We supply steering assemblies to a large maker of 1/24 scale model cars, who reopens our price every year. We need a micro servo that turns the front wheels to the angle commanded by the radio receiver. It must drop into the present chassis and take the present steering horn. It is a cheap product: a failed servo is replaced whole, so parts and assembly time count for more than long life.

The cars run in the dry. Children hold wheels against table legs, so a blocked servo must not burn out. It must also bear its own full torque at 6 V. The car has a servo saver for crashes. The receiver sends pulses of 1 to 2 ms at 50 Hz, with neutral at 1.5 ms. The lead leaves below the mounting face, at the end nearer the horn.

| Item | Target or limit |
|---|---|
| Volume | 500,000 a year |
| Chassis opening | 23.2 x 12.4 mm |
| Fixing | two 2 mm screws, 28.7 mm apart, centred on the opening |
| Horn axis | on the centreline, 5.2 mm from the opening's middle |
| Horn | 28-tooth spline, 4.1 mm across, 2 mm tapping screw |
| Length over fixings | 36 mm at most |
| Depth below mounting face | 15 mm at most |
| Height above it | 13 mm at most |
| Width above it | 13.5 mm at most |
| Travel | 90° each way |
| Working load | 0.5 kg on a 10 mm horn |
| Stall torque at 5 V | at least 0.14 N m |
| Speed at 5 V, unloaded | 545°/s |
| Play at the horn | 3° at most |
| Supply | 4.8 to 6 V, 3.9 W peak |
| Mass | 9 g class, 10 g at most with lead |
| Lead | at least 160 mm, three sockets at 2.54 mm for 0.64 mm pins |

The designer's answer:

**What the horn asks of the motor**

The working load is 0.5 × 9.81 × 10 = 49 N mm. Stall must reach 140 N mm at 5 V.

A flat-sided brushed motor, 8 x 10 mm and 12 mm long, fits across the opening with walls of about 1 mm. It has 9.2 ohm and gives 2.3 N mm per ampere; I allow 0.28 ohm for the switches and 0.05 A for idling.

- Stall at 5 V: 2.3 × (5/9.48 − 0.05) = 1.10 N mm.
- Idle speed at 5 V: (5 − 0.05 × 9.48)/0.0023 = 1,968 rad/s, or 18,800 rpm.

At an assumed gear efficiency of 70%, torque needs a ratio of at least 140/(1.10 × 0.7) = 182. Speed allows at most 18,800/90.8 = 207. I take 204, which gives 157 N mm and 551°/s.

The worst case is stall at 6 V: 1.34 N mm at the motor, 192 N mm at the output and 19.2 N on the horn.

**Fitting 204 to 1 into 23 mm**

| Choice | Alternative | Why it loses |
|---|---|---|
| Four stages in two stacks | Three stages | With 3:1 kept for the last, the others need 8.25:1 each. An 8-tooth pinion then needs a 66-tooth wheel: 13.2 mm at module 0.2, which leaves no room for walls within 13.5 mm |
| Two shared gear axes | One axis per stage, in a row | 5 + 3 × 6.6 = 24.8 mm from motor to output, longer than the opening |
| Motor upright | Motor lying beside the angle sensor | 12 + 10.2 = 22.2 mm, against 20.9 mm between the end walls; it also needs a crown gear |
| Case in three levels | Two halves split through the axes | The seam would cut every bearing bore |

The output axis is given. The gear pin stands 6.6 mm from it and the motor 5 mm further on. The second gear runs loose on the sensor's shaft, under the output gear; the first and third run loose on the pin. The stages are 8:42, 11:42, 10:34 and 8:24, with modules of 0.2, 0.25, 0.3 and 0.4 as the torque rises.

**Teeth that must bear their own stall**

The last mesh carries 192/4.51 = 43 N, where 4.51 mm is the wheel's base radius. It gets a 3.25 mm face. Each mesh pairs acetal with nylon, greased with silicone. The third gear takes the highest stress, so its nylon has 30% glass.

My root stress estimates at 6 V stall are 60 MPa in acetal, 41 in plain nylon and 89 in the filled grade. Their strengths are about 65, 50 and 110. The acetal's 8% in hand is gone if the gears reach 76% efficiency, so that isn't shown to be enough. Cut brass gears would be stronger, but five gears per servo means 2.5 million pieces a year to cut.

The pin is 1 mm and spans 6.9 mm between its seats. The last mesh alone bends it with 43 × 5.2 × 1.7/6.9 = 55 N mm. Divided by 0.098 mm³, that is about 560 MPa, so the pin is hardened.

**Holding the output shaft in a low tower**

The output gear has a recess, and a sleeve 3.4 mm long hangs from the cover into it. The bearing thus overlaps the teeth in height and adds little of its own. The journal is 4.15 mm in a 4.23 mm bore. Mesh and horn together press with (43 + 19)/(4.15 × 3.4) = 4.4 MPa on average, more at the ends because the horn pulls above the bearing, and that only at stall, so a plain plastic bearing will do.

A lug on the gear meets an arc on the sleeve at 95°. The controller's travel ends at 90° and the sensor's track at 105°.

**Reading the angle without play**

A 5 kilohm potentiometer sits on the output axis and its flatted shaft presses into the output gear. Driving it through another mesh like the last would add 0.06/4.8 rad, or 0.7°, of error. The shaft also steadies the gear when the horn pulls it over, so it is hardened stainless steel.

**Surviving a blocked wheel**

A small controller and a bridge of four MOSFETs drive the motor. A dedicated servo chip would need less development, but the controller can tell when the shaft is blocked. After 2 s of this, with short blocks added up, it falls back to a third of the drive, which takes the motor from 3.7 W to roughly a tenth of that. Until the shaft has gone a minute without a block, that count stands, and new commands get full drive against it for no more than 0.2 s in any 4 s. Without pulses the bridge coasts.

The board is 19.6 x 9.8 mm and lies under motor and potentiometer, whose tags and legs solder straight into it. Only the lead has wires: three of 0.8 mm. They leave through a notch in the end wall, where a 0.2 mm ridge grips the insulation.

**Pieces and how they are made**

| Piece | Material | Process and what it asks |
|---|---|---|
| Top cover, middle case, bottom cover | PA6 | Injection moulded; 0.5° draft, rooms cored from the open side |
| Output gear, second gear, motor pinion | Acetal | Injection moulded; bores from ground core pins, gates in wells |
| First gear | PA6 | As above |
| Third gear | PA6-GF30 | As above |
| Control board | FR4 | Etched, placed, reflowed |
| Gear pin | 100Cr6 | Bought, 1 x 10 mm, length ±0.05 mm |
| Motor, potentiometer, plug, two 1.2 x 16 screws | – | Bought |

The case walls fall to about 0.45 mm beside the screws and the output gear. Nylon fills such walls more readily than ABS. Two screws hold the case on one diagonal; pegs locate the bottom cover at the other two corners.

**Assembly from both sides of one deck**

1. Press the gear pin into the deck of the middle case.
2. From below, press in the motor with a spot of glue and snap in the potentiometer.
3. From above, drop on the first gear and press on the pinion, with an anvil under the motor shaft.
4. Drop on the second and third gears, grease them, and press on the output gear with the potentiometer centred.
5. Fit the top cover.
6. Solder in the board with its lead, fit the bottom cover and drive the screws.
7. Sweep both ways; check neutral and current.

Two screws open the case, but no part is meant to be serviced.

**Check against the brief**

| Target | Verdict |
|---|---|
| Opening | Met by the case: 22.9 x 12.2 mm, so 0.15 and 0.1 mm a side. The lead leaves sideways and must go in first, with the servo tilted; to be tested in the chassis |
| Fixing, horn axis, spline | Met as drawn, with 2.1 mm holes at 28.7 mm; the horn's fit on the spline is to be tested |
| Length over fixings | Met: 32.6 mm |
| Depth, height and width above | Met: 13.2, 11.8 and 12.0 mm |
| Travel | Met: 90° each way, stops at 95° |
| Receiver's pulses | Timed by the controller; range and neutral are to be tested with its program |
| Working load | Met by calculation: 49 N mm, a third of stall |
| Stall torque | 0.157 N m calculated, 0.155 with the fuse; holds down to 64% efficiency; to be tested |
| Speed | 551°/s calculated, 1% in hand, but without the drag of gears and grease: 6 mA more at idle uses that up, so it isn't shown. Ratio or winding must be set anew for the measured drag; to be tested |
| Play | Backlash of the teeth alone gives 0.9°. The sensor's shaft holds the output gear closer than the journal does: 0.02 mm in a bush 5.4 mm long grows to 0.02 × (1 + 2 × 4.6/5.4) = 0.05 mm at the teeth, 4.6 mm above it. With 0.02 mm for the loosest seat of that bush and 0.07 for the third gear, this adds (0.05 + 0.02 + 0.07)/4.8 rad, or 1.7°: 2.6° so far. The pin's seat in the cover, up to 0.05 mm loose, adds 0.04/4.8 rad, and axes 0.05 mm too far apart add 2 × 0.05 × tan 24°/4.8 rad, 0.5° each. That makes 3.6°: missed at the far end of the tolerances. Seat and axes must be held closer, and the last mesh then given less backlash. Moist nylon adds more; to be tested |
| Supply | 36/9.48 = 3.8 W plus 0.03 W for the control at stall. Missed on quick reversals, when the motor's own 5.5 V adds to the supply: 6 × 11.5/9.48 = 7.3 W. The controller must cap the drive until the motor has slowed; to be tested |
| Bearing its own stall at 6 V | Calculated, with thin margins; the acetal teeth need a wider face or thicker roots before release; to be tested |
| Blocked servo | Rationed tries keep the motor to 0.57 W on average, by calculation; whether it bears that is to be tested with the program on its controller |
| Mass | About 9 g estimated; to be weighed |
| Lead | Met: about 185 mm, plug as asked; it leaves at the horn's end, 10 mm below the mounting face |
| Volume | Every made plastic piece is moulded; output to be proved |
| Price | Not costed |

Weak spots, accepted unless called open:

- There is no overload clutch. Forcing the horn by hand can strip teeth; the car's servo saver has to prevent it.
- At the far end of the tolerances, with all play taken up, the contact ratio of at least three meshes falls below 1. Gear-grade tools and checks of the axes are needed. This is open: the axes need a zone below 0.1 mm, or the teeth more height.
- The journal's play depends on holding ±0.036 mm on both pieces, to be checked on first shots. Also open: within their zones the output's two bearings can stand 0.1 mm out of line, against 0.07 mm of room, and bind; closer axes must cure that too.
- At 6 V stall the potentiometer's shaft may see about 620 MPa at its flat, an estimate to be tested.
- The case is not waterproof.

**Hot servos and loose steering**

- The bridge has no cut-out of its own against a short, which could burn a child. The board therefore has a fast 1 A chip fuse behind the red wire. Held to three quarters of its rating, it carries 0.75 A, against 0.63 A at stall. At 2 A it must open within 5 s; the red and brown wires, with 0.34 ohm a metre each, then make 1.4 W a metre each and only get warm. I allow the fuse 0.1 ohm, which takes 1% off the stall torque. Three things are to be tested: whether the car's batteries still open it when weak, how hot the case gets from a fault that stays below 2 A, and whether quick reversals tire the fuse. As a fault below 2 A can leave up to 12 W in the case, the board still needs a cut-out that answers to heat.
- A child who keeps steering against a table leg would call up one full-drive try after another, and hold the motor near 3.7 W. The controller therefore rations them to 0.2 s in any 4 s. It adds up short blocks towards the first 2 s, as jabs at the stick would otherwise never start the rationing. With 0.4 W at a third of the drive, that makes (0.2 × 3.7 + 3.8 × 0.4)/4 = 0.57 W on average. Whether this is strict enough is to be tested.
- The play at the horn hangs on the potentiometer's bush, so its order limits the shaft's play there to 0.02 mm. Twice that would add 0.054/4.8 rad, or 0.6°, and the horn would have 4.2°. The journal keeps its room, as the two bearings may stand out of line.

The model that follows draws the board without its parts, so fuse and rationing stand only in its notes on the circuit. Their tests hold up its release.

design.py (build123d, millimetres) builds the pieces and their assembly, and ends with product, the parts list, where each made piece names the folder of its shop programs. Its other words: bodies: what moves as one, the first standing still; joins: how the copies of a body hold; joints: a tree, each at 0 in the pose drawn; couples: gears, screws, belts and cables; cables: drawn only; order: each copy with the way it comes from, and how far; show: about six seconds of the product at work; part_of: the larger machine; yearly: how many are made in a year; spec: the ratings, loads, sizes and flows of such a product; drives: what moves each axis; tools: tool points with their payload; tolerances: datums, sizes and fits that matter, by piece. Part 1 of 2:

FILE: design.py
"""Micro steering servo, 9 g class: a brushed motor, four spur stages and a potentiometer in a three-piece case."""
from collections import namedtuple
from math import acos, cos, dist, hypot, pi, prod, radians, sin, sqrt, tan

from build123d import *


# ---- Axes, all upright in the middle plane
OUTPUT_X = 5.2
PIN_CENTRES = 6.6  # output to gear pin
MOTOR_CENTRES = 5  # gear pin to motor
PIN_X = OUTPUT_X - PIN_CENTRES
MOTOR_X = PIN_X - MOTOR_CENTRES
TRAVEL = 90  # each way from neutral

# ---- Case
CASE_RESIN = "PA6"  # black nylon: ABS would not fill the walls of 0.45 to 0.6 beside the screws and round the gears
CASE_L, CASE_W = 22.9, 12.2  # at the lower seam, where it is widest
CORNER_R = 0.5
EDGE_R = 0.25
WALL, INNER_R = 1, 0.3
DRAFT = 0.5
SLOPE = tan(radians(DRAFT))
FIT = 0.05  # a side, where one piece locates another
CLEAR = 0.15  # between faces that must not meet
LEAD_IN = 0.15
SEAM = 0.1  # the broken edge that marks each seam
LOWER_SEAM, UPPER_SEAM, CASE_TOP, TOWER_TOP = 3.5, 13.2, 18.6, 21.6
MIDDLE_H = UPPER_SEAM - LOWER_SEAM
TOWER_ROOF = 20.75  # its underside
COVER_INSET = MIDDLE_H * SLOPE  # what the draft takes off between the seams

# ---- Top cover
TAB_SPAN, TAB_W, TAB_T, TAB_CORNER_R, TAB_ROOT_R = 32.6, 10, 1.8, 0.6, 0.35
TAB_HOLE_D, TAB_HOLE_PITCH = 2.1, 28.7  # for two 2 mm mounting screws
BIG_LOBE_R, SMALL_LOBE_R, LOBE_BLEND_R, TOWER_FOOT_R = 5.95, 3.05, 1, 0.2
LOBE_FLATS = 11.8
RIM_D, RIM_H = 5.7, 0.2
BOSS_D, BOSS_H, BOSS_EDGE_R = 2.4, 0.4, 0.15
DIMPLE_X, DIMPLE_D, DIMPLE_DEPTH, PIP_D = 0.7, 1.6, 0.2, 0.6
LABEL_X, LABEL_L, LABEL_W, LABEL_DEPTH, LABEL_R = -8, 5.7, 10.2, 0.15, 0.4
WHEEL_ROOM_R, PINION_ROOM_R = 5.5, 2.4
LIP_T = 0.5  # the cover's rim round the deck
SLEEVE_R = 2.7  # the output's bearing reaches down into its wheel, to the level of the teeth
STOP_AT, STOP_R = 95, 3.35
PIN_SEAT_PLAY, PIN_SEAT_TOP = 0.02, 21.6

# ---- Middle case
DECK_TOP = 13.6
DECK_UNDER = DECK_TOP - WALL
MOTOR_SEAT_R, MOTOR_SEAT_L, MOTOR_SEAT_H, WHEEL_GAP = 4.5, 7.6, 0.3, 0.3
SHAFT_BOSS_D = 4.2  # it carries the second gear
POCKET_CHAMFER = 0.4
PARTITION_T, PARTITION_FOOT = 0.9, 9
PIN_BOSS_D, PIN_BOSS_FOOT = 2.4, 10.5
GATE_RELIEF_D, GATE_RELIEF_DEPTH = 4.6, 0.1  # in the deck, under the first gear's gates
HOOK_PLAY = 0.03  # a side, of the potentiometer's hooks in their slots

# ---- Bottom cover
RELIEF_L, RELIEF_H, RELIEF_R = 2.9, 0.8, 1.2
PEG_D, PEG_H = 1.35, 1.4
PINCH_W, PINCH_H = 0.6, 0.2  # the ridge in the notch that grips the lead

# ---- Case screws: two, on one diagonal; pegs take the other two corners
SCREW_X, SCREW_Y = 10.25, 4.9
SCREW_D, SCREW_L, SCREW_THREAD_L, SCREW_PITCH = 1.2, 16, 5, 0.4
SCREW_HEAD_D, SCREW_HEAD_H = 2, 0.7
SCREW_HOLE_D, SCREW_PILOT_D, SCREW_PILOT_DEPTH, POST_R = 1.35, 0.95, 4.3, 1.5
POST_HOLE_D = 1.5  # in the middle case, at its wide lower end
SCREWS = [(-SCREW_X, -SCREW_Y), (SCREW_X, SCREW_Y)]
PEGS = [(-SCREW_X, SCREW_Y), (SCREW_X, -SCREW_Y)]

# ---- Gear train: 20 degree involute with shifted profiles; tooth is the pinion's thickness on its reference circle, the wheel takes the rest
# Contact ratios on true centres are 1.31, 1.31, 1.42 and 1.22; with all bearing play taken up (0.03, 0.05, 0.05, 0.07) 1.16, 1.11, 1.25 and 1.08.
# Stalled at 6 V, the teeth bend with 60 MPa at most in acetal, 41 in nylon and 89 in glass-filled nylon; the rated torque asks a quarter of that.
Stage = namedtuple("Stage", "module pinion wheel centres tooth pinion_d wheel_d z face")
STAGES = [
    Stage(0.2, 8, 42, MOTOR_CENTRES, 0.39, 2.16, 8.6, 13.75, 0.65),  # motor pinion to first gear
    Stage(0.25, 11, 42, PIN_CENTRES, 0.48, 3.48, 10.64, 14.6, 0.85),  # first to second gear
    Stage(0.3, 10, 34, PIN_CENTRES, 0.58, 3.86, 10.54, 15.65, 1.5),  # second to third gear
    Stage(0.4, 8, 24, PIN_CENTRES, 0.67, 4.19, 10.52, 17.35, 3.25),  # third gear to output
]
RATIOS = [s.wheel / s.pinion for s in STAGES]  # 204 to 1 in all
PRESSURE_ANGLE = radians(20)
BACKLASH, ROOT_CLEARANCE = 0.15, 0.3  # in modules
HUB_D = 2.3  # thrust collars
END_PLAY = 0.05  # of each gear
PINION_OVER = 0.05  # a pinion stands past its wheel
RUN = 0.04  # bore over shaft, from ground core pins
PRESS = 0.02  # bore under shaft
KEY_PRESS = 0.04  # the output gear on the potentiometer's shaft, which must follow it without play
BORE_BAND, SEAT_BAND = 0.031, 0.036  # each way from the drawn size: the bores on pin and shafts; the wider seats and the journal
CENTRES_ZONE = 0.1  # position of the train's axes in the case
BORE_LEAD_IN = 0.1
GATES, GATE_D, GATE_PIP, WELL_D, WELL_DEPTH = 4, 0.5, 0.3, 1, 0.35  # pin gates in a ring; each breaks off in a well, whose floor lies 0.5 or more from the next piece
GATE_R, SECOND_GATE_R = 1.75, 2.7  # just outside the thrust faces
COLLAR_D, COLLAR_H, PINION_H, PINION_GATE_R = 3, 0.85, 0.9, 1.25  # motor pinion
PINION_PRESS, PINION_SLIP = 0.03, 0.02  # only its collar grips the shaft; under the teeth the bore is free
PINION_Z = STAGES[0].z - PINION_OVER
TRAIN_TOP = STAGES[3].z + STAGES[3].face
PIN_D, PIN_L, PIN_Z = 1, 10, 11.5  # ISO 8734, but held closer in length: it stands between two blind seats

# ---- Output gear
SHAFT_TOP = 25
SPLINE_D, SPLINE_TEETH, SPLINE_CHAMFER = 4.1, 28, 0.25  # 28T micro servo horn
SPLINE_DEPTH, SPLINE_LAND = 0.22, 0.05  # straight-sided V teeth
JOURNAL_D, JOURNAL_RUN = 4.15, 0.08
HORN_PILOT_D, HORN_PILOT_DEPTH = 1.6, 4  # for the horn's 2 mm tapping screw
RECESS_R, WEB_T, LUG_R, LUG_ARC = 3.45, 1, 2.8, 30
SOCKET_ROOM = 0.3  # between the gear and the tip and shoulder of the potentiometer's shaft

# ---- Motor: flat-sided can, 8 x 10, 12 long over its bushes
MOTOR_D, MOTOR_FLATS, MOTOR_CAN_L, MOTOR_CAP_L, MOTOR_EDGE_R = 10, 8, 9.2, 1.4, 0.7
MOTOR_BUSH_D, MOTOR_BUSH_H, MOTOR_REAR_D, MOTOR_REAR_H = 3.6, 0.6, 3.2, 0.8
MOTOR_SHAFT_D, MOTOR_FLAT, MOTOR_BORE_D, MOTOR_SKIN = 0.8, 0.15, 7, 0.5
ARMATURE_D, ARMATURE_L, ARMATURE_SLOT, COMMUTATOR_D, COMMUTATOR_L = 6.6, 5.5, 1, 2, 2
TAG_Y, TAG_W, TAG_T, TAG_L = 3.3, 1.2, 0.2, 1.1
MOTOR_Z = DECK_TOP - MOTOR_BUSH_H  # its front face
BOUGHT_PLAY = 0.02  # of the shafts of motor and potentiometer in their bushes
MOTOR_OHMS, MOTOR_CONSTANT, MOTOR_IDLE = 9.2, 2.3, 0.05  # winding; N mm for each ampere; amperes unloaded

# ---- Potentiometer
POT_W, POT_H, POT_FRONT, POT_BACK, POT_CORNER = 9.8, 3.6, 4.9, 5.3, 2.3
POT_BUSH_D, POT_BUSH_H, POT_EDGE = 2.6, 1.8, 0.3
POT_SHAFT_D, POT_FLAT, POT_SHAFT_TOP = 1.2, 0.25, 19.9
POT_WIPER_D, POT_WIPER_T, POT_TRACK = 6.2, 1, 210
POT_FLOAT = 0.15  # each way along the shaft, on the wiper's spring fingers: more than the output gear can move
HOOK_Y, HOOK_W, HOOK_T, HOOK_ROOT, HOOK_GAP = 4.6, 2, 0.5, 3.1, 0.5  # two arms reach up through the deck
BARB, BARB_H, BARB_ROOM = 0.35, 0.55, 0.15  # the room between deck and barb lets the hooks spring out
LEG_X, LEG_PITCH, LEG_W, LEG_T, LEG_TOP, LEG_FOOT, LEG_POINT = -0.95, 2.5, 0.6, 0.3, 9.6, 1.2, 0.25

# ---- Control board
BOARD_X0, BOARD_X1, BOARD_W, BOARD_T, BOARD_CORNER = -10, 9.6, 9.8, 0.8, 2
BOARD_Z = MOTOR_Z - MOTOR_CAN_L - MOTOR_CAP_L - BOARD_T  # it lies against the motor's cap
BOARD_HOLE_D = MOTOR_REAR_D + 0.2
TAG_SLOT_L, TAG_SLOT_W, LEG_HOLE_D, WIRE_HOLE_D = 1.7, 0.6, 1, 0.6
PAD_X, PAD_PITCH = 8.5, 1.25

# ---- Lead: three wires of 30 AWG, about 185 long
WIRE_D, WIRE_PITCH = 0.8, 0.85
NOTCH_W, NOTCH_DRAFT = 2.7, 4
WIRE_Z = LOWER_SEAM - WIRE_D / 2
LOOP_X, LOOP_Y, LOOP_R, LOOP_OUT, LOOP_BACK, FAN_L = 48, -1.2, 9, 15, 50, 8
BROWN_TWIST = [(15, 0.9, 2.8), (18.5, 0.9, 3), (22, 0.5, 2.6), (26, -0.7, 2.4), (30, -1.4, 2.2), (37, -2, 1.8)]
RED_TWIST = [(15.2, -0.5, 2.15), (18.8, 0, 3.1), (22, 0.1, 3.3), (26, -0.3, 3.1), (30, -0.7, 2.6), (37, -1.2, 2.1)]
YELLOW_TWIST = [(15.3, -1.4, 2.15), (18.7, -1, 3.3), (22, -0.4, 4), (26, 0.4, 3.4), (30, 0.1, 2.9), (37, -0.4, 2.4)]

# ---- Plug: JR pattern, 2.54 pitch, for 0.64 square pins
PLUG_L, PLUG_W, PLUG_T, PLUG_KEY, PLUG_PITCH = 14, 7.8, 2.6, 0.6, 2.54
CAVITY, CAVITY_L, PIN_ENTRY, WINDOW_L = 1.7, 13, 1, 3.5
LANCE_L, LANCE_H, SOCKET_L = 2, 0.4, 6
CONTACT, CONTACT_L, CRIMP_L, CRIMP_D, HEADER_PIN = 1.6, 7, 3.5, 1.3, 0.64
PLUG_X = LOOP_X + LOOP_R
PLUG_Y = LOOP_Y + LOOP_R + LOOP_OUT - LOOP_BACK + FAN_L

UP = (Align.CENTER, Align.CENTER, Align.MIN)
DOWN = (Align.CENTER, Align.CENTER, Align.MAX)


def level(z):
    return Plane.XY.offset(z)


def polar(r, angle):
    return r * cos(angle), r * sin(angle)


def edges_at(part, z):
    return part.edges().filter_by(lambda e: abs(e.bounding_box().min.Z - z) + abs(e.bounding_box().max.Z - z) < 1e-3)


def case_outline(inset):
    with BuildSketch() as outline:
        RectangleRounded(CASE_L - 2 * inset, CASE_W - 2 * inset, CORNER_R)
    return outline.sketch


def room_outline(inset, post_r=POST_R):
    """The inside of the case, between its four corner posts."""
    with BuildSketch() as outline:
        Rectangle(CASE_L - 2 * inset, CASE_W - 2 * inset)
        with Locations(SCREWS + PEGS):
            Circle(post_r, mode=Mode.SUBTRACT)
        fillet(outline.vertices(), CORNER_R)
    return outline.sketch


def motor_outline(grow=0):
    with BuildSketch() as outline:
        Circle(MOTOR_D / 2 + grow)
        Rectangle(MOTOR_FLATS + 2 * grow, 2 * MOTOR_D, mode=Mode.INTERSECT)
    return outline.sketch


def sector(inner_r, outer_r, middle, arc):
    with BuildSketch() as outline:
        Circle(outer_r)
        Circle(inner_r, mode=Mode.SUBTRACT)
        Polygon((0, 0), *[polar(2 * outer_r, radians(middle + side * arc / 2)) for side in (-1, 0, 1)], align=None, mode=Mode.INTERSECT)
    return outline.sketch


def keyed_outline(d, flat, grow=0):
    """The end of a shaft with a flat toward +x."""
    with BuildSketch() as outline:
        Circle(d / 2 + grow)
        with Locations((d - flat + grow, 0)):
            Rectangle(d, 2 * d, mode=Mode.SUBTRACT)
    return outline.sketch


def involute(angle):
    return tan(angle) - angle


def base_radius(module, teeth):
    return module * teeth / 2 * cos(PRESSURE_ANGLE)


def toothed_outline(module, teeth, tooth, tip_r, foot_r, root_r, first_gap):
    """A disc less its tooth gaps: involute flanks down to foot_r, which run on smoothly into a round root."""
    base_r, end_r = base_radius(module, teeth), tip_r + 0.1 * module

    def half_gap(r):
        return (pi - tooth / module) / teeth - involute(PRESSURE_ANGLE) + involute(acos(base_r / r))

    radii = [foot_r + (end_r - foot_r) * (k / 5) ** 1.5 for k in range(6)]
    x, y = polar(foot_r, half_gap(foot_r))
    drop = 4 / 3 * (x - root_r)
    narrow = y - drop * tan(half_gap(foot_r) + acos(base_r / foot_r))
    with BuildSketch() as gap:
        with BuildLine():
            for side in (1, -1):
                Spline([polar(r, side * half_gap(r)) for r in radii])
            Bezier((x, y), (x - drop, narrow), (x - drop, -narrow), (x, -y))
            Polyline(polar(end_r, half_gap(end_r)), (tip_r + module, 0), polar(end_r, -half_gap(end_r)))
        make_face()
    with BuildSketch() as outline:
        Circle(tip_r)
        with PolarLocations(0, teeth, first_gap):
            add(gap.sketch, mode=Mode.SUBTRACT)
    return outline.sketch


def root_radius(stage, mate_d):
    return stage.centres - mate_d / 2 - ROOT_CLEARANCE * stage.module


def pinion_outline(stage):
    foot_r = base_radius(stage.module, stage.pinion)
    return toothed_outline(stage.module, stage.pinion, stage.tooth, stage.pinion_d / 2, foot_r, root_radius(stage, stage.wheel_d), 180 / stage.pinion)


def wheel_outline(stage):
    """Its round root begins where the pinion's tip leaves the flank."""
    teeth, pinion_base = stage.pinion + stage.wheel, base_radius(stage.module, stage.pinion)
    working_angle = acos(base_radius(stage.module, teeth) / stage.centres)
    tooth = stage.module * (pi + teeth * (involute(working_angle) - involute(PRESSURE_ANGLE)) - BACKLASH) - stage.tooth
    foot_r = hypot(base_radius(stage.module, stage.wheel), stage.centres * sin(working_angle) - sqrt((stage.pinion_d / 2) ** 2 - pinion_base ** 2))
    return toothed_outline(stage.module, stage.wheel, tooth, stage.wheel_d / 2, foot_r, root_radius(stage, stage.pinion_d), 180)


def lead_in(d, z, way, size=BORE_LEAD_IN):
    """The cone that eases the mouth of a hole at height z; the hole runs up (1) or down (-1) from there."""
    with BuildPart() as cone:
        with Locations(Location((0, 0, z), (0 if way > 0 else 180, 0, 0))):
            Cone(d / 2 + size, d / 2 - size, 2 * size, align=UP)
    return cone.part


def gate_well():
    """A well in the face z = 0, with the pip that its gate leaves."""
    with BuildPart() as well:
        Cone(WELL_D / 2, WELL_D / 2 - WELL_DEPTH / 4, WELL_DEPTH, align=UP)
        with Locations((0, 0, WELL_DEPTH)):
            Cylinder(GATE_D / 2, GATE_PIP, align=DOWN, mode=Mode.SUBTRACT)
    return well.part


def room(outline, height):
    """A drafted room above z = 0, rounded where its walls meet its roof."""
    with BuildPart() as hollow:
        extrude(outline, height, taper=DRAFT)
        fillet(edges_at(hollow, height), INNER_R)
    return hollow.part


def round_room(x, r, height):
    with BuildPart() as hollow:
        with Locations((x, 0)):
            Cone(r, r - height * SLOPE, height, align=UP)
        fillet(edges_at(hollow, height), INNER_R)
    return hollow.part


def tower_body(foot, top):
    """The large lobe round the output, with a flat on each side, blended into the small one round the gear pin."""
    with BuildPart() as tower:
        with BuildSketch(level(foot)) as lobes:
            with Locations((OUTPUT_X, 0)):
                Circle(BIG_LOBE_R)
                Rectangle(TAB_SPAN, LOBE_FLATS, mode=Mode.INTERSECT)
            SlotCenterPoint((PIN_X + PIN_CENTRES / 2, 0), (PIN_X, 0), 2 * SMALL_LOBE_R)
            fillet(lobes.vertices().filter_by(lambda v: PIN_X + FIT < v.X < DIMPLE_X), LOBE_BLEND_R)
            fillet(lobes.vertices().filter_by(lambda v: abs(v.Y) > LOBE_FLATS / 2 - FIT), SMALL_LOBE_R)
        extrude(amount=top - foot)
        draft(tower.faces().filter_by(lambda f: abs(f.normal_at().Z) < 0.5), level(foot), DRAFT)
        fillet(edges_at(tower, top), EDGE_R)
    return tower.part


def tower_foot(tower, z):
    """The blend between the tower and the flat top at height z; it runs out at the top's rounded edge."""
    with BuildPart() as foot:
        add(tower)
        with Locations((0, 0, z)):
            Box(TAB_SPAN, TAB_SPAN, WALL / 2, align=DOWN)
        fillet(edges_at(foot, z).filter_by(lambda e: e.length < TAB_SPAN - 1), TOWER_FOOT_R)
        with BuildSketch(level(z - WALL / 2)):
            add(case_outline(COVER_INSET + z * SLOPE + EDGE_R))
        extrude(amount=WALL, mode=Mode.INTERSECT)
    return foot.part


def make_top_cover():
    """Origin: the middle of the upper seam."""
    top, tower = CASE_TOP - UPPER_SEAM, TOWER_TOP - UPPER_SEAM
    roof, floor = TOWER_ROOF - UPPER_SEAM, STAGES[3].z + WEB_T - UPPER_SEAM
    lobes = tower_body(top - WALL / 2, tower)
    with BuildPart() as cover:
        extrude(case_outline(COVER_INSET), top, taper=DRAFT)
        fillet(edges_at(cover, top), EDGE_R)

        # mounting tabs
        with BuildSketch():
            RectangleRounded(TAB_SPAN, TAB_W, TAB_CORNER_R)
        extrude(amount=TAB_T, taper=DRAFT)
        rims = edges_at(cover, TAB_T).filter_by(lambda e: abs(e.center().X) > CASE_L / 2 + 1)
        fillet(rims, EDGE_R)
        roots = cover.edges().filter_by(lambda e: abs(abs(e.center().X) - CASE_L / 2) < 0.2 and abs(e.center().Y) < TAB_W / 2 + FIT and 0.1 < e.center().Z < TAB_T + FIT)
        fillet(roots, TAB_ROOT_R)
        with GridLocations(TAB_HOLE_PITCH, 0, 2, 1):
            Cylinder(TAB_HOLE_D / 2, TAB_T, align=UP, mode=Mode.SUBTRACT)

        # two-lobed tower, with the rim round the shaft and the boss over the gear pin
        add(lobes)
        add(tower_foot(lobes, top))
        with Locations((OUTPUT_X, 0, tower)):
            Cylinder(RIM_D / 2, RIM_H, align=UP)
        fillet(edges_at(cover, tower + RIM_H), RIM_H / 2)
        with Locations((PIN_X, 0, tower)):
            Cylinder(BOSS_D / 2, BOSS_H, align=UP)
        fillet(cover.edges(Select.LAST).filter_by(GeomType.CIRCLE), BOSS_EDGE_R)
        with Locations((DIMPLE_X, 0, tower)):
            Cone(DIMPLE_D / 2 - DIMPLE_DEPTH, DIMPLE_D / 2, DIMPLE_DEPTH, align=DOWN, mode=Mode.SUBTRACT)
            Cylinder(PIP_D / 2, DIMPLE_DEPTH, align=DOWN)
        with BuildSketch(level(top)):
            with Locations((LABEL_X, 0)):
                RectangleRounded(LABEL_L, LABEL_W, LABEL_R)
        extrude(amount=-LABEL_DEPTH, mode=Mode.SUBTRACT)

        # gear room: the side walls are scalloped round the wheels
        add(room(room_outline(COVER_INSET + WALL), top - WALL), mode=Mode.SUBTRACT)
        for x, r, high in ((PIN_X, WHEEL_ROOM_R, top - WALL), (OUTPUT_X, WHEEL_ROOM_R, roof), (PIN_X, PINION_ROOM_R, roof)):
            add(round_room(x, r, high), mode=Mode.SUBTRACT)
        extrude(room_outline(COVER_INSET + LIP_T), DECK_TOP + CLEAR - UPPER_SEAM, mode=Mode.SUBTRACT)

        # the output's bearing: a sleeve in the gear's recess, which also keeps the gear down; the ends of an arc on it stop the lug
        with BuildSketch(level(roof)):
            with Locations((OUTPUT_X, 0)):
                add(sector(JOURNAL_D / 2, STOP_R, 180, 360 - 2 * STOP_AT - LUG_ARC))
        extrude(amount=floor + CLEAR - roof)
        with Locations((OUTPUT_X, 0, floor + END_PLAY)):
            Cylinder(SLEEVE_R, roof - floor, align=UP)
            Cylinder((JOURNAL_D + JOURNAL_RUN) / 2, tower + RIM_H - floor, align=UP, mode=Mode.SUBTRACT)
            add(lead_in(JOURNAL_D + JOURNAL_RUN, 0, 1, LEAD_IN), mode=Mode.SUBTRACT)

        # the gear pin's seat, in a pad that keeps the third gear down; pilot holes of the screws
        with Locations((PIN_X, 0, TRAIN_TOP + END_PLAY - UPPER_SEAM)):
            Cylinder(HUB_D / 2, TOWER_ROOF - TRAIN_TOP, align=UP)
            Cylinder((PIN_D + PIN_SEAT_PLAY) / 2, PIN_SEAT_TOP - TRAIN_TOP - END_PLAY, align=UP, mode=Mode.SUBTRACT)
            add(lead_in(PIN_D + PIN_SEAT_PLAY, 0, 1), mode=Mode.SUBTRACT)
        with Locations(SCREWS + PEGS):
            Cylinder(SCREW_PILOT_D / 2, SCREW_PILOT_DEPTH, align=UP, mode=Mode.SUBTRACT)
            add(lead_in(SCREW_PILOT_D, 0, 1, LEAD_IN), mode=Mode.SUBTRACT)
    return cover.part


def hook_slots(grow=0):
    """They clock the potentiometer, and leave its hooks room to bend inward."""
    with BuildSketch() as slots:
        with Locations((OUTPUT_X, 0)):
            with PolarLocations(HOOK_Y - HOOK_T - HOOK_GAP - grow, 2, 90):
                Rectangle(HOOK_T + HOOK_GAP + HOOK_PLAY + 2 * grow, HOOK_W + 2 * (HOOK_PLAY + grow), align=(Align.MIN, Align.CENTER))
    return slots.sketch


def make_middle_case():
    """Origin: the middle of the lower seam."""
    deck, under, face = DECK_TOP - LOWER_SEAM, DECK_UNDER - LOWER_SEAM, MOTOR_Z - LOWER_SEAM
    with BuildPart() as pocket:
        with BuildSketch():
            with Locations((MOTOR_X, 0)):
                add(motor_outline(FIT + face * SLOPE))
        extrude(amount=face, taper=DRAFT)
        chamfer(edges_at(pocket, face), POCKET_CHAMFER)
    with BuildPart() as case:
        extrude(case_outline(0), MIDDLE_H, taper=DRAFT)
        chamfer(edges_at(case, MIDDLE_H), SEAM)

        # the deck stands proud and locates the top cover; its bosses carry the gears
        with BuildSketch(level(MIDDLE_H)):
            add(room_outline(COVER_INSET + LIP_T + FIT, POST_R + FIT))
        extrude(amount=deck - MIDDLE_H)
        chamfer(edges_at(case, deck), LEAD_IN)
        with BuildSketch(level(deck)):
            with Locations((MOTOR_X, 0)):
                Circle(MOTOR_SEAT_R)
                Rectangle(MOTOR_SEAT_L, CASE_W, mode=Mode.INTERSECT)
            with Locations((PIN_X, 0)):
                Circle(STAGES[0].wheel_d / 2 + WHEEL_GAP, mode=Mode.SUBTRACT)
        extrude(amount=MOTOR_SEAT_H)
        with Locations((PIN_X, 0, deck - GATE_RELIEF_DEPTH)):
            Cylinder(GATE_RELIEF_D / 2, GATE_RELIEF_DEPTH, align=UP, mode=Mode.SUBTRACT)
            Cylinder(HUB_D / 2, STAGES[0].z - DECK_TOP + GATE_RELIEF_DEPTH, align=UP)
        with Locations((OUTPUT_X, 0, deck)):
            Cylinder(SHAFT_BOSS_D / 2, STAGES[1].z - DECK_TOP, align=UP)

        # rooms of potentiometer and motor, with the partition and the pin's boss between them
        add(room(room_outline(WALL), under), mode=Mode.SUBTRACT)
        with BuildSketch(Plane.XZ):
            with Locations((MOTOR_X + (MOTOR_FLATS + PARTITION_T) / 2, PARTITION_FOOT - LOWER_SEAM)):
                Trapezoid(PARTITION_T, DECK_UNDER - PARTITION_FOOT, 90 + DRAFT, align=(Align.CENTER, Align.MIN))
        extrude(amount=(CASE_W - WALL) / 2, both=True)
        with Locations((PIN_X, 0, under)):
            Cylinder(PIN_BOSS_D / 2, DECK_UNDER - PIN_BOSS_FOOT, align=DOWN)
        add(pocket.part, mode=Mode.SUBTRACT)

        # slots for the potentiometer's hooks
        with BuildSketch(level(deck)):
            add(hook_slots())
        extrude(amount=under - deck, mode=Mode.SUBTRACT)
        with BuildSketch(level(under - FIT)):
            add(hook_slots(LEAD_IN + FIT))
        extrude(amount=2 * LEAD_IN, taper=45, mode=Mode.SUBTRACT)

        # the bushes of motor and potentiometer and the gear pin are pressed in, which fixes the centres; holes for screws and pegs
        for x, d, z in ((MOTOR_X, MOTOR_BUSH_D - PRESS, face), (OUTPUT_X, POT_BUSH_D - PRESS, under)):
            with Locations((x, 0, z)):
                Cylinder(d / 2, STAGES[1].z - DECK_UNDER, align=UP, mode=Mode.SUBTRACT)
                add(lead_in(d, 0, 1, LEAD_IN), mode=Mode.SUBTRACT)
        with Locations((PIN_X, 0, STAGES[0].z - LOWER_SEAM)):
            Cylinder((PIN_D - PRESS) / 2, STAGES[0].z - PIN_Z, align=DOWN, mode=Mode.SUBTRACT)
            add(lead_in(PIN_D - PRESS, 0, -1), mode=Mode.SUBTRACT)
        with Locations(SCREWS + PEGS):
            Cone(POST_HOLE_D / 2, POST_HOLE_D / 2 - COVER_INSET, MIDDLE_H, align=UP, mode=Mode.SUBTRACT)
            add(lead_in(POST_HOLE_D, 0, 1), mode=Mode.SUBTRACT)
    return case.part


def notch_outline():
    """The lead's way through the bottom cover's end wall, seen from that end."""
    with BuildSketch() as outline:
        with Locations((0, LOWER_SEAM - WIRE_D)):
            Trapezoid(NOTCH_W, WIRE_D, 90 + NOTCH_DRAFT, align=(Align.CENTER, Align.MIN))
    return outline.sketch


def make_bottom_cover():
    """Origin: the middle of the base."""
    ledge = BOARD_Z - CLEAR
    with BuildPart() as cover:
        with BuildSketch(level(LOWER_SEAM).rotated((180, 0, 0))):
            add(case_outline(0))
        extrude(amount=LOWER_SEAM, taper=DRAFT)
        fillet(edges_at(cover, 0), EDGE_R)
        chamfer(edges_at(cover, LOWER_SEAM), SEAM)

        # corner reliefs for the screw heads
        with BuildSketch():
            with GridLocations(CASE_L, CASE_W, 2, 2):
                RectangleRounded(2 * RELIEF_L, 2 * RELIEF_L, RELIEF_R)
        extrude(amount=RELIEF_H, mode=Mode.SUBTRACT)

        # the room for the board; the ledges over the reliefs stay just clear of it
        with BuildSketch(level(WALL)):
            Rectangle(CASE_L - 2 * WALL, CASE_W - 2 * WALL)
            with GridLocations(CASE_L, CASE_W, 2, 2):
                RectangleRounded(2 * (RELIEF_L + RELIEF_H), 2 * (RELIEF_L + RELIEF_H), RELIEF_R + RELIEF_H, mode=Mode.SUBTRACT)
        extrude(amount=ledge - WALL, mode=Mode.SUBTRACT)
        fillet(edges_at(cover, WALL), INNER_R)
        with BuildSketch(level(ledge)):
            add(room_outline(WALL))
            with Locations((MOTOR_X, 0)):
                add(motor_outline(CLEAR))
        extrude(amount=LOWER_SEAM - ledge, mode=Mode.SUBTRACT)

        # the lead's notch; the screws draw its ridge into the insulation
        with BuildSketch(Plane.YZ.offset(CASE_L / 2)):
            add(notch_outline())
        extrude(amount=-WALL, mode=Mode.SUBTRACT)
        with BuildSketch(Plane.XZ):
            with Locations(((CASE_L - WALL) / 2, LOWER_SEAM - WIRE_D)):
                Trapezoid(PINCH_W, PINCH_H, 45, align=(Align.CENTER, Align.MIN))
        extrude(amount=NOTCH_W / 2 + CLEAR, both=True)

        # two pegs locate the cover on the middle case
        with Locations(level(LOWER_SEAM)):
            with Locations(PEGS):
                Cylinder(PEG_D / 2, PEG_H, align=UP)
        chamfer(edges_at(cover, LOWER_SEAM + PEG_H), 2 * LEAD_IN)
        with Locations(SCREWS):
            Cylinder(SCREW_HOLE_D / 2, LOWER_SEAM, align=UP, mode=Mode.SUBTRACT)
    return cover.part


def make_motor_pinion():
    """Origin: the lower end of its teeth. The shaft's flat drives the collar and stops it; the third gear's wheel lies over it and keeps it on."""
    tip_r, top = STAGES[0].pinion_d / 2, PINION_H + COLLAR_H
    with BuildPart() as pinion:
        extrude(pinion_outline(STAGES[0]), PINION_H)
        with BuildSketch(Plane.XZ):  # the teeth's chamfered ends turn the loose first gear into mesh
            Polygon((tip_r - 2 * LEAD_IN, 0), (tip_r + 2 * LEAD_IN, 0), (tip_r + 2 * LEAD_IN, 2 * LEAD_IN), align=None)
        revolve(axis=Axis.Z, mode=Mode.SUBTRACT)
        with Locations((0, 0, PINION_H)):
            Cylinder(COLLAR_D / 2, COLLAR_H, align=UP)
        Cylinder((MOTOR_SHAFT_D + PINION_SLIP) / 2, PINION_H, align=UP, mode=Mode.SUBTRACT)
        add(lead_in(MOTOR_SHAFT_D + PINION_SLIP, 0, 1, BORE_LEAD_IN / 2), mode=Mode.SUBTRACT)
        extrude(keyed_outline(MOTOR_SHAFT_D, MOTOR_FLAT, -PINION_PRESS / 2), top, mode=Mode.SUBTRACT)
        with Locations(Location((-PINION_GATE_R, 0, top), (180, 0, 0))):
            add(gate_well(), mode=Mode.SUBTRACT)
    return pinion.part


def compound_gear(driven, driving, hub_top, shaft_d, gate_r):
    """A wheel, its pinion above it and a thrust collar on top. Origin: the wheel's underside."""
    teeth_top, top = min(driving.z + driving.face + PINION_OVER, hub_top) - driven.z, hub_top - driven.z
    with BuildPart() as gear:
        extrude(wheel_outline(driven), driven.face)
        with BuildSketch(level(driven.face)):
            add(pinion_outline(driving))
        extrude(amount=teeth_top - driven.face)
        Cylinder(HUB_D / 2, top, align=UP)
        Cylinder((shaft_d + RUN) / 2, top, align=UP, mode=Mode.SUBTRACT)
        add(lead_in(shaft_d + RUN, 0, 1), mode=Mode.SUBTRACT)
        with PolarLocations(gate_r, GATES):
            add(gate_well(), mode=Mode.SUBTRACT)
    return gear.part


def make_first_gear():
    return compound_gear(STAGES[0], STAGES[1], STAGES[2].z - END_PLAY, PIN_D, GATE_R)


def make_second_gear():
    return compound_gear(STAGES[1], STAGES[2], STAGES[3].z - END_PLAY, POT_SHAFT_D, SECOND_GATE_R)


def make_third_gear():
    return compound_gear(STAGES[2], STAGES[3], TRAIN_TOP, PIN_D, GATE_R)


def spline_body(foot, top):
    """A serration with straight flanks and narrow lands, and a lead-in for the horn."""
    tip_r, pitch, land = SPLINE_D / 2, 2 * pi / SPLINE_TEETH, SPLINE_LAND / SPLINE_D
    root_r = tip_r - SPLINE_DEPTH
    tooth = [(tip_r, -land), (tip_r, land), (root_r, pitch / 2 - land), (root_r, pitch / 2 + land)]
    with BuildPart() as spline:
        with BuildSketch(level(foot)):
            Polygon(*[polar(r, k * pitch + angle) for k in range(SPLINE_TEETH) for r, angle in tooth], align=None)
        extrude(amount=top - foot)
        with BuildSketch(Plane.XZ):
            Polygon((tip_r - SPLINE_CHAMFER, top), (tip_r + SPLINE_CHAMFER, top - 2 * SPLINE_CHAMFER), (tip_r + SPLINE_CHAMFER, top), align=None)
        revolve(axis=Axis.Z, mode=Mode.SUBTRACT)
    return spline.part


def make_output_gear():
    """Origin: the wheel's underside. A push on the shaft goes through that face and the second gear's hub into the deck."""
    stage = STAGES[3]
    journal, top = TOWER_TOP + RIM_H - stage.z, SHAFT_TOP - stage.z
    with BuildPart() as gear:
        extrude(wheel_outline(stage), stage.face)

        # a recess for the cover's sleeve and stop, with the lug on its rim and the journal in its middle
        with BuildSketch(level(WEB_T)):
            Circle(RECESS_R)
            add(sector(LUG_R, RECESS_R + WALL / 2, 0, LUG_ARC), mode=Mode.SUBTRACT)
        extrude(amount=stage.face - WEB_T, mode=Mode.SUBTRACT)
        Cylinder(JOURNAL_D / 2, journal, align=UP)

        # spline for the horn, and the pilot hole of the horn's screw
        add(spline_body(journal, top))
        with Locations((0, 0, top)):
            Cylinder(HORN_PILOT_D / 2, HORN_PILOT_DEPTH, align=DOWN, mode=Mode.SUBTRACT)
        add(lead_in(HORN_PILOT_D, top, -1, LEAD_IN), mode=Mode.SUBTRACT)

        # keyed bore, tight all round on the potentiometer's shaft; gate wells
        extrude(keyed_outline(POT_SHAFT_D, POT_FLAT, -KEY_PRESS / 2), POT_SHAFT_TOP + SOCKET_ROOM - stage.z, mode=Mode.SUBTRACT)
        add(lead_in(POT_SHAFT_D - KEY_PRESS, 0, 1), mode=Mode.SUBTRACT)
        with PolarLocations(GATE_R, GATES):
            add(gate_well(), mode=Mode.SUBTRACT)
    return gear.part


def make_board():
    """Origin: its underside, on the case's middle."""
    with BuildPart() as board:
        with BuildSketch() as outline:
            with Locations(((BOARD_X0 + BOARD_X1) / 2, 0)):
                Rectangle(BOARD_X1 - BOARD_X0, BOARD_W)
            chamfer(outline.vertices(), BOARD_CORNER)
            with Locations((MOTOR_X, 0)):
                Circle(BOARD_HOLE_D / 2, mode=Mode.SUBTRACT)
                with GridLocations(0, 2 * TAG_Y, 1, 2):
                    SlotOverall(TAG_SLOT_L, TAG_SLOT_W, mode=Mode.SUBTRACT)
            for x, pitch, d in ((LEG_X, LEG_PITCH, LEG_HOLE_D), (PAD_X, PAD_PITCH, WIRE_HOLE_D)):
                with Locations([(x, k * pitch) for k in (-1, 0, 1)]):
                    Circle(d / 2, mode=Mode.SUBTRACT)
        extrude(amount=BOARD_T)
    return board.part


# ---- Bought pieces
def make_gear_pin():
    with BuildPart() as pin:
        Cylinder(PIN_D / 2, PIN_L, align=UP)
        chamfer(pin.edges().filter_by(GeomType.CIRCLE), PIN_D / 10)
    return pin.part


def make_case_screw():
    """Origin: under the head."""
    with BuildPart() as screw:
        Cylinder(SCREW_HEAD_D / 2, SCREW_HEAD_H, align=UP)
        fillet(edges_at(screw, SCREW_HEAD_H), 0.6 * SCREW_HEAD_H)
        Cylinder(SCREW_D / 2, SCREW_L, align=DOWN)
        chamfer(edges_at(screw, -SCREW_L), SCREW_D / 4)
        with BuildSketch(level(SCREW_HEAD_H)):
            for angle in (0, 90):
                Rectangle(SCREW_D, SCREW_D / 4, rotation=angle)
        extrude(amount=-0.7 * SCREW_HEAD_H, mode=Mode.SUBTRACT)
    return screw.part


def make_motor_can():
    """Can, magnets and front bush. Origin of all the motor's pieces: the front face."""
    with BuildPart() as can:
        extrude(motor_outline(), -MOTOR_CAN_L)
        fillet(edges_at(can, 0), MOTOR_EDGE_R)
        Cylinder(MOTOR_BUSH_D / 2, MOTOR_BUSH_H, align=UP)
        with Locations((0, 0, -MOTOR_SKIN)):
            Cylinder(MOTOR_BORE_D / 2, MOTOR_CAN_L, align=DOWN, mode=Mode.SUBTRACT)
        Hole((MOTOR_SHAFT_D + BOUGHT_PLAY) / 2)
    return can.part


def make_motor_cap():
    with BuildPart() as cap:
        with BuildSketch(level(-MOTOR_CAN_L)):
            add(motor_outline())
        extrude(amount=-MOTOR_CAP_L)
        with Locations((0, 0, -MOTOR_CAN_L - MOTOR_CAP_L)):
            Cylinder(MOTOR_REAR_D / 2, MOTOR_REAR_H, align=DOWN)
        chamfer(cap.edges().group_by(Axis.Z)[0], 2 * LEAD_IN)
        Hole((MOTOR_SHAFT_D + BOUGHT_PLAY) / 2)
    return cap.part


def make_motor_tags():
    with BuildPart() as tags:
        with BuildSketch(level(-MOTOR_CAN_L - MOTOR_CAP_L)):
            with GridLocations(0, 2 * TAG_Y, 1, 2):
                Rectangle(TAG_W, TAG_T)
        extrude(amount=-TAG_L)
    return tags.part


def make_motor_rotor():
    """Flatted shaft, three-pole armature and commutator."""
    tail = -MOTOR_CAN_L - MOTOR_CAP_L - MOTOR_REAR_H
    front, back, flat_from = -MOTOR_SKIN - END_PLAY, -MOTOR_CAN_L + END_PLAY, PINION_Z + PINION_H - MOTOR_Z
    with BuildPart() as rotor:
        with Locations((0, 0, tail)):
            Cylinder(MOTOR_SHAFT_D / 2, flat_from - tail, align=UP)
        with BuildSketch(level(flat_from)):
            add(keyed_outline(MOTOR_SHAFT_D, MOTOR_FLAT))
        extrude(amount=COLLAR_H)
        chamfer(rotor.edges().group_by(Axis.Z)[-1], BORE_LEAD_IN)
        with Locations((0, 0, back)):
            Cylinder(COMMUTATOR_D / 2, front - back, align=UP)
        with BuildSketch(level(back + COMMUTATOR_L)):
            Circle(ARMATURE_D / 2)
            with PolarLocations(ARMATURE_D / 2, 3):
                Rectangle(ARMATURE_D / 2, ARMATURE_SLOT, mode=Mode.SUBTRACT)
        extrude(amount=ARMATURE_L)
    return rotor.part


def make_potentiometer_body():
    """Origin of all the potentiometer's pieces: the face that lies under the deck. Two hooks snap over the deck."""
    catch, back = DECK_TOP - DECK_UNDER + BARB_ROOM, HOOK_Y - HOOK_T
    with BuildPart() as body:
        with BuildSketch() as outline:
            with Locations(((POT_FRONT - POT_BACK) / 2, 0)):
                Rectangle(POT_FRONT + POT_BACK, POT_W)
            chamfer(outline.vertices().group_by(Axis.X)[-1], POT_CORNER)
        extrude(amount=-POT_H)
        chamfer(edges_at(body, 0), POT_EDGE)
        Cylinder(POT_BUSH_D / 2, POT_BUSH_H, align=UP)
        chamfer(edges_at(body, POT_BUSH_H), LEAD_IN)
        with BuildSketch():
            with PolarLocations(back - HOOK_GAP, 2, 90):
                Rectangle(POT_W, HOOK_W + 2 * HOOK_GAP, align=(Align.MIN, Align.CENTER))
        extrude(amount=-HOOK_ROOT, mode=Mode.SUBTRACT)
        with BuildSketch(Plane.YZ):
            Polygon((back, -HOOK_ROOT), (HOOK_Y, -HOOK_ROOT), (HOOK_Y, catch), (HOOK_Y + BARB, catch), (HOOK_Y - FIT, catch + BARB_H), (back, catch + BARB_H), align=None)
            mirror(about=Plane.YZ)
        extrude(amount=HOOK_W / 2, both=True)
        with Locations((0, 0, -POT_H / 2)):
            Cylinder(POT_WIPER_D / 2 + CLEAR, POT_WIPER_T + 2 * POT_FLOAT, mode=Mode.SUBTRACT)
        Hole((POT_SHAFT_D + BOUGHT_PLAY) / 2)
    return body.part


def make_potentiometer_shaft():
    """Hardened steel shaft with the wiper's carrier. It also steadies the output gear against the horn's pull."""
    flat_from = STAGES[3].z - SOCKET_ROOM - DECK_UNDER
    with BuildPart() as shaft:
        with Locations((0, 0, -POT_H)):
            Cylinder(POT_SHAFT_D / 2, POT_H + flat_from, align=UP)
        with BuildSketch(level(flat_from)):
            add(keyed_outline(POT_SHAFT_D, POT_FLAT))
        extrude(amount=POT_SHAFT_TOP - DECK_UNDER - flat_from)
        chamfer(shaft.edges().group_by(Axis.Z)[-1], LEAD_IN)
        with Locations((0, 0, -POT_H / 2)):
            Cylinder(POT_WIPER_D / 2, POT_WIPER_T)
    return shaft.part


def make_potentiometer_legs():
    """Their points find the board's holes first, before the motor's tags and bush."""
    x, top, foot = LEG_X - OUTPUT_X - LEG_T / 2, LEG_TOP - DECK_UNDER, LEG_FOOT - DECK_UNDER
    with BuildPart() as legs:
        with BuildSketch(*[Plane.XZ.offset(k * LEG_PITCH) for k in (-1, 0, 1)]):
            Polygon((x, foot), (x + LEG_T, foot), (x + LEG_T, top - LEG_T), (-POT_BACK, top - LEG_T), (-POT_BACK, top), (x, top), align=None)
        extrude(amount=LEG_W / 2, both=True)
        chamfer(edges_at(legs, foot).filter_by(Axis.X), LEG_POINT)
    return legs.part


def make_plug_housing():
    """Origin: the middle of its rear face; it mates toward +x. Two chamfers key it."""
    with BuildPart() as housing:
        Box(PLUG_L, PLUG_W, PLUG_T, align=(Align.MIN, Align.CENTER, Align.CENTER))
        chamfer(housing.edges().filter_by(Axis.X).group_by(Axis.Z)[0], PLUG_KEY)
        for size, depth in ((CAVITY, CAVITY_L), (PIN_ENTRY, PLUG_L)):
            with BuildSketch(Plane.YZ):
                with GridLocations(PLUG_PITCH, 0, 3, 1):
                    Rectangle(size, size)
            extrude(amount=depth, mode=Mode.SUBTRACT)
        with BuildSketch():  # latch windows
            with Locations([(CAVITY_L - CONTACT_L, k * PLUG_PITCH) for k in (-1, 0, 1)]):
                Rectangle(WINDOW_L, PIN_ENTRY, align=(Align.MIN, Align.CENTER))
        extrude(amount=PLUG_T, mode=Mode.SUBTRACT)
    return housing.part


def make_plug_contact():
    with BuildPart() as contact:
        with BuildSketch(Plane.YZ.offset(CAVITY_L)):
            Rectangle(CONTACT, CONTACT)
        extrude(amount=-CONTACT_L)
        with BuildSketch(Plane.YZ.offset(CAVITY_L)):
            Rectangle(HEADER_PIN, HEADER_PIN)
        extrude(amount=-SOCKET_L, mode=Mode.SUBTRACT)
        with BuildSketch(Plane.YZ.offset(CAVITY_L - CONTACT_L)):
            Circle(CRIMP_D / 2)
            Circle(WIRE_D / 2, mode=Mode.SUBTRACT)
        extrude(amount=-CRIMP_L)
        with BuildSketch(Plane.XZ):  # the lance that catches in the latch window
            heel = CAVITY_L - CONTACT_L + FIT
            Polygon((heel, CONTACT / 2), (heel + LANCE_L, CONTACT / 2), (heel, CONTACT / 2 + LANCE_H), align=None)
        extrude(amount=PIN_ENTRY / 2 - FIT, both=True)
    return contact.part


def wire(side, twist):
    """One wire from its pad to its crimp. side: 1 at the back of the notch, -1 at the front."""
    east, north, south = (1, 0, 0), (0, 1, 0), (0, -1, 0)
    mouth, lane, floor = (CASE_L / 2, side * WIRE_PITCH, WIRE_Z), side * WIRE_PITCH, WIRE_D / 2
    bench = (LOOP_X, LOOP_Y - lane, floor)
    way = [((PAD_X, side * PAD_PITCH, BOARD_Z + BOARD_T + floor), east), (((CASE_L - WALL) / 2, lane, WIRE_Z), east), (mouth, east)]
    for before, at, after in zip([mouth] + twist, twist, twist[1:] + [bench]):
        way.append((at, tuple((b - a) / dist(before, after) for a, b in zip(before, after))))
    turn_y, back_x, end_y = LOOP_Y + LOOP_R + LOOP_OUT, PLUG_X + 2 * LOOP_R, PLUG_Y - FAN_L
    way += [
        (bench, east),
        ((PLUG_X + lane, LOOP_Y + LOOP_R, floor), north),
        ((PLUG_X + lane, turn_y, floor), north),
        ((PLUG_X + LOOP_R, turn_y + LOOP_R - lane, floor), east),
        ((back_x - lane, turn_y, floor), south),
        ((back_x - lane, end_y, floor), south),
        ((PLUG_X + LOOP_R, end_y - LOOP_R + lane, floor), (-1, 0, 0)),
        ((PLUG_X + lane, end_y, floor), north),
        ((PLUG_X + side * PLUG_PITCH, PLUG_Y, PLUG_T / 2), north),
        ((PLUG_X + side * PLUG_PITCH, PLUG_Y + CAVITY_L - CONTACT_L - 1, PLUG_T / 2), north),
    ]
    return [["case", at, heading] for at, heading in way]


def on_skin(x, z, d):
    """A point on a round face about an upright axis, opposite any flat."""
    return [x - d / 2, 0, z]


def held(at, band, **more):
    return {"at": at, "size": [-band, band], **more}

if __name__ == "__main__":
    at_motor, at_potentiometer = Pos(MOTOR_X, 0, MOTOR_Z), Pos(OUTPUT_X, 0, DECK_UNDER)
    at_plug = Location((PLUG_X, PLUG_Y, PLUG_T / 2), (0, 0, 90))
    screw, contact = make_case_screw(), make_plug_contact()
    assembly = Compound(children=[
        Pos(0, 0, LOWER_SEAM) * make_middle_case(),  # Middle case-1
        Pos(0, 0, UPPER_SEAM) * make_top_cover(),  # Top cover-1
        Pos(0, 0, 0) * make_bottom_cover(),  # Bottom cover-1
        *[Location((x, y, RELIEF_H), (180, 0, 0)) * screw for x, y in SCREWS],  # Case screw
        Pos(OUTPUT_X, 0, STAGES[3].z) * make_output_gear(),  # Output gear-1
        Pos(PIN_X, 0, STAGES[2].z) * make_third_gear(),  # Third gear-1
        Pos(OUTPUT_X, 0, STAGES[1].z) * make_second_gear(),  # Second gear-1
        Pos(PIN_X, 0, STAGES[0].z) * make_first_gear(),  # First gear-1
        Pos(MOTOR_X, 0, PINION_Z) * make_motor_pinion(),  # Motor pinion-1
        Pos(PIN_X, 0, PIN_Z) * make_gear_pin(),  # Gear pin-1
        at_motor * make_motor_can(),  # Motor can-1
        at_motor * make_motor_cap(),  # Motor cap-1
        at_motor * make_motor_rotor(),  # Motor rotor-1
        at_motor * make_motor_tags(),  # Motor tags-1
        at_potentiometer * make_potentiometer_body(),  # Potentiometer body-1
        at_potentiometer * make_potentiometer_shaft(),  # Potentiometer shaft-1
        at_potentiometer * make_potentiometer_legs(),  # Potentiometer legs-1
        Pos(0, 0, BOARD_Z) * make_board(),  # Control board-1
        at_plug * make_plug_housing(),  # Plug housing-1
        *[at_plug * Pos(0, k * PLUG_PITCH) * contact for k in (-1, 0, 1)],  # Plug contact
    ])

MOTOR = "brushed DC motor, flat can 8 x 10, 12 over its bushes, flatted shaft 0.8, 6 V, 9.2 ohm, 0.65 A stall; at 5 V 19000 rpm, 1.1 mNm stall"
POTENTIOMETER = "servo potentiometer 5k linear, carbon, 210 deg, snap-in, flatted shaft 1.2 of hardened stainless steel, play in its bush 0.02 at most"
PLUG = "servo connector, JR pattern, 3 crimp sockets at 2.54, for DC power 6 V 3 A and signal"
MOTOR_COPIES = ["Motor can-1", "Motor cap-1", "Motor rotor-1", "Motor tags-1"]
POTENTIOMETER_COPIES = ["Potentiometer body-1", "Potentiometer shaft-1", "Potentiometer legs-1"]
BRIDGE_OHMS, EFFICIENCY = 0.28, 0.7  # two warm switches with their tracks; the four meshes
MOTOR_STALL, MOTOR_HARD_STALL = (MOTOR_CONSTANT * (volts / (MOTOR_OHMS + BRIDGE_OHMS) - MOTOR_IDLE) for volts in (5, 6))  # 1.1 and 1.34 N mm
STALL, HARD_STALL = (round(torque * prod(RATIOS) * EFFICIENCY / 1000, 3) for torque in (MOTOR_STALL, MOTOR_HARD_STALL))  # 0.157 and 0.192 N m at the output
HORN_R = 10  # of the car's horn
SEAM_Y = CASE_W / 2 - LIP_T + CLEAR  # on the faces of the upper seam
DECK_SEAT, COVER_SEAT = on_skin(PIN_X, PIN_Z + PIN_D / 2 - LOWER_SEAM, PIN_D - PRESS), on_skin(PIN_X, TOWER_ROOF + CLEAR - UPPER_SEAM, PIN_D + PIN_SEAT_PLAY)  # of the gear pin

product = {
    "name": "Micro steering servo, 9 g class",
    "yearly": 500000,
    "part_of": "1/24 scale model car",
    "pieces": {
        "Top cover": {"folder": "top_cover", "material": CASE_RESIN, "finish": "#141217 plastic"},
        "Middle case": {"folder": "middle_case", "material": CASE_RESIN, "finish": "#141217 plastic"},
        "Bottom cover": {"folder": "bottom_cover", "material": CASE_RESIN, "finish": "#141217 plastic"},
        "Output gear": {"folder": "output_gear", "material": "acetal (POM)", "finish": "white plastic"},
        # Each mesh is acetal on nylon. The third gear is glass-filled, so that its teeth can be slim and their acetal mates stout.
        # The gears run in silicone grease, which is no piece here
        "Third gear": {"folder": "third_gear", "material": "PA6-GF30", "finish": "#efeadb plastic"},
        "Second gear": {"folder": "second_gear", "material": "acetal (POM)", "finish": "white plastic"},
        "First gear": {"folder": "first_gear", "material": "PA6", "finish": "#efeadb plastic"},
        "Motor pinion": {"folder": "motor_pinion", "material": "acetal (POM)", "finish": "white plastic"},
        "Control board": {"folder": "control_board", "material": "FR4", "finish": "green plastic"},
        "Gear pin": {"bought": "hardened dowel pin ISO 8734 1 x 10, length +-0.05", "material": "bearing steel 100Cr6", "finish": "steel"},
        "Case screw": {"bought": "pan head tapping screw for plastics 1.2 x 16, cross recess", "material": "steel", "finish": "nickel", "grams": 0.15,
                       "threads": [{"male": True, "d": SCREW_D, "pitch": -SCREW_PITCH, "from": [0, 0, SCREW_THREAD_L - SCREW_L], "to": [0, 0, -SCREW_L]}]},
        "Motor can": {"bought": MOTOR, "material": "steel", "finish": "nickel", "grams": 2},
        "Motor cap": {"bought": MOTOR, "material": "PA6", "finish": "black plastic", "grams": 0.16},
        "Motor rotor": {"bought": MOTOR, "material": "steel", "finish": "steel", "grams": 1},
        "Motor tags": {"bought": MOTOR, "material": "brass", "finish": "brass"},
        "Potentiometer body": {"bought": POTENTIOMETER, "material": "PA6", "finish": "#6fc24a plastic", "grams": 0.42},
        "Potentiometer shaft": {"bought": POTENTIOMETER, "material": "stainless steel 420", "finish": "steel", "grams": 0.22},
        "Potentiometer legs": {"bought": POTENTIOMETER, "material": "brass", "finish": "tin"},
        "Plug housing": {"bought": PLUG, "material": "PA6", "finish": "black plastic", "grams": 0.18},
        "Plug contact": {"bought": PLUG, "material": "phosphor bronze", "finish": "gold", "grams": 0.07},
    },
    # The train's bores and seats come from ground core pins in gear-grade tools; a keyed bore keeps its band over the flat too. Centres are held from the gear pin's seat.
    "tolerances": {
        "Middle case": {"datums": [[0, SEAM_Y, MIDDLE_H], DECK_SEAT],
                        "features": [held(DECK_SEAT, BORE_BAND),
                                     held(on_skin(MOTOR_X, DECK_TOP - CLEAR - LOWER_SEAM, MOTOR_BUSH_D - PRESS), SEAT_BAND, position=CENTRES_ZONE),
                                     held(on_skin(OUTPUT_X, DECK_TOP - LOWER_SEAM, POT_BUSH_D - PRESS), SEAT_BAND, position=CENTRES_ZONE)]},
        "Top cover": {"datums": [[0, SEAM_Y, 0], COVER_SEAT],
                      "features": [held(COVER_SEAT, BORE_BAND),
                                   held(on_skin(OUTPUT_X, TOWER_ROOF - UPPER_SEAM, JOURNAL_D + JOURNAL_RUN), SEAT_BAND, position=CENTRES_ZONE)]},
        "Output gear": {"features": [held(on_skin(0, 2 * WEB_T, JOURNAL_D), SEAT_BAND), held(on_skin(0, WEB_T, POT_SHAFT_D - KEY_PRESS), BORE_BAND)]},
        "Third gear": {"features": [held(on_skin(0, STAGES[2].face, PIN_D + RUN), BORE_BAND)]},
        "Second gear": {"features": [held(on_skin(0, STAGES[1].face, POT_SHAFT_D + RUN), BORE_BAND)]},
        "First gear": {"features": [held(on_skin(0, STAGES[0].face, PIN_D + RUN), BORE_BAND)]},
        "Motor pinion": {"features": [held(on_skin(0, PINION_H + COLLAR_H / 2, MOTOR_SHAFT_D - PINION_PRESS), BORE_BAND)]},
    },
    "bodies": {
        "case": ["Middle case-1"],
        "output": ["Output gear-1", "Potentiometer shaft-1"],
        "third gear": ["Third gear-1"],
        "second gear": ["Second gear-1"],
        "first gear": ["First gear-1"],
        "rotor": ["Motor rotor-1", "Motor pinion-1"],
    },
    "joins": [
        # The press fits only take out play: flats and hooks carry the torque, and a shoulder, hook or neighbour holds each piece along its axis.
        ["Gear pin-1", "Middle case-1", "press"],
        ["Motor pinion-1", "Motor rotor-1", "press"],
        ["Output gear-1", "Potentiometer shaft-1", "press"],
        ["Motor can-1", "Middle case-1", "press"],
        ["Motor can-1", "Middle case-1", "glue"],
        ["Potentiometer body-1", "Middle case-1", "press"],
        ["Potentiometer body-1", "Middle case-1", "snap"],
        ["Motor tags-1", "Control board-1", "solder"],
        ["Potentiometer legs-1", "Control board-1", "solder"],
    ],
    "joints": [
        # The output's range is the controller's. The lug meets the stop 5 degrees further on, and the potentiometer's track ends 10 beyond that.
        {"name": "output", "type": "hinge", "on": "case", "moves": "output", "at": [OUTPUT_X, 0, TOWER_TOP], "axis": [0, 0, 1], "range": [-TRAVEL, TRAVEL]},
        {"name": "third gear", "type": "hinge", "on": "case", "moves": "third gear", "at": [PIN_X, 0, STAGES[2].z], "axis": [0, 0, 1]},
        {"name": "second gear", "type": "hinge", "on": "case", "moves": "second gear", "at": [OUTPUT_X, 0, STAGES[1].z], "axis": [0, 0, 1]},
        {"name": "first gear", "type": "hinge", "on": "case", "moves": "first gear", "at": [PIN_X, 0, STAGES[0].z], "axis": [0, 0, 1]},
        {"name": "rotor", "type": "hinge", "on": "case", "moves": "rotor", "at": [MOTOR_X, 0, MOTOR_Z], "axis": [0, 0, 1]},
    ],
    "couples": [
        {"follows": "third gear", "drive": "output", "ratio": -RATIOS[3], "between": ["Third gear-1", "Output gear-1"]},
        {"follows": "second gear", "drive": "third gear", "ratio": -RATIOS[2], "between": ["Second gear-1", "Third gear-1"]},
        {"follows": "first gear", "drive": "second gear", "ratio": -RATIOS[1], "between": ["First gear-1", "Second gear-1"]},
        {"follows": "rotor", "drive": "first gear", "ratio": -RATIOS[0], "between": ["Motor pinion-1", "First gear-1"]},
    ],
    # Torque and speed at 5 V; rated is a third of stall, for work with pauses.
    "drives": [{"joint": "output", "by": ["Motor can-1", "Motor rotor-1"], "rated": 0.05, "peak": STALL, "speed": 545, "brake": False}],
    "tools": [{"on": "Output gear-1", "at": [OUTPUT_X, 0, SHAFT_TOP], "payload_kg": 0.5}],
    # Supply: 4.8 to 6 V from the receiver, 0.65 A at stall, on the red wire (J1.2) through the fast 1 A fuse F1, back on the brown (J1.1); it feeds the bridge and the regulator.
    # 3.3 V: regulator U2, 5 mA of its 50, for the controller U1, the bridge's gates and the potentiometer.
    # Command: pulses of 1 to 2 ms on the yellow wire (J1.3), through R1 to the gate of the controller's timer. That pin's pull-up holds an open wire high, which is no command.
    # Motor M1: a bridge of four MOSFETs Q1 to Q4 (2.5 A), by its two tags in the board; the controller steers its PWM to either input. Potentiometer RV1: its wiper to the controller's AN3, by its three legs in the board.
    # There is no brake and no stop button: without pulses, and in reset, the bridge coasts. Q5 and Q6 drive its high side, and lock it against the low side.
    # Blocked for 2 s in all, with short blocks added up until a minute has passed without one, the controller falls back to a third of the drive, which takes the motor from 3.7 W to about 0.4 W. Until a minute has passed without a block, new commands get the full drive against a standing shaft for 0.2 s at most in any 4 s.
    # The controller's program is loaded through three pads under the board, which are none of the bridge's inputs.
    "cables": [
        {"d": WIRE_D, "finish": "#5a2f28 plastic", "through": wire(1, BROWN_TWIST)},
        {"d": WIRE_D, "finish": "#c8381e plastic", "through": wire(0, RED_TWIST)},
        {"d": WIRE_D, "finish": "#e3c326 plastic", "through": wire(-1, YELLOW_TWIST)},
    ],
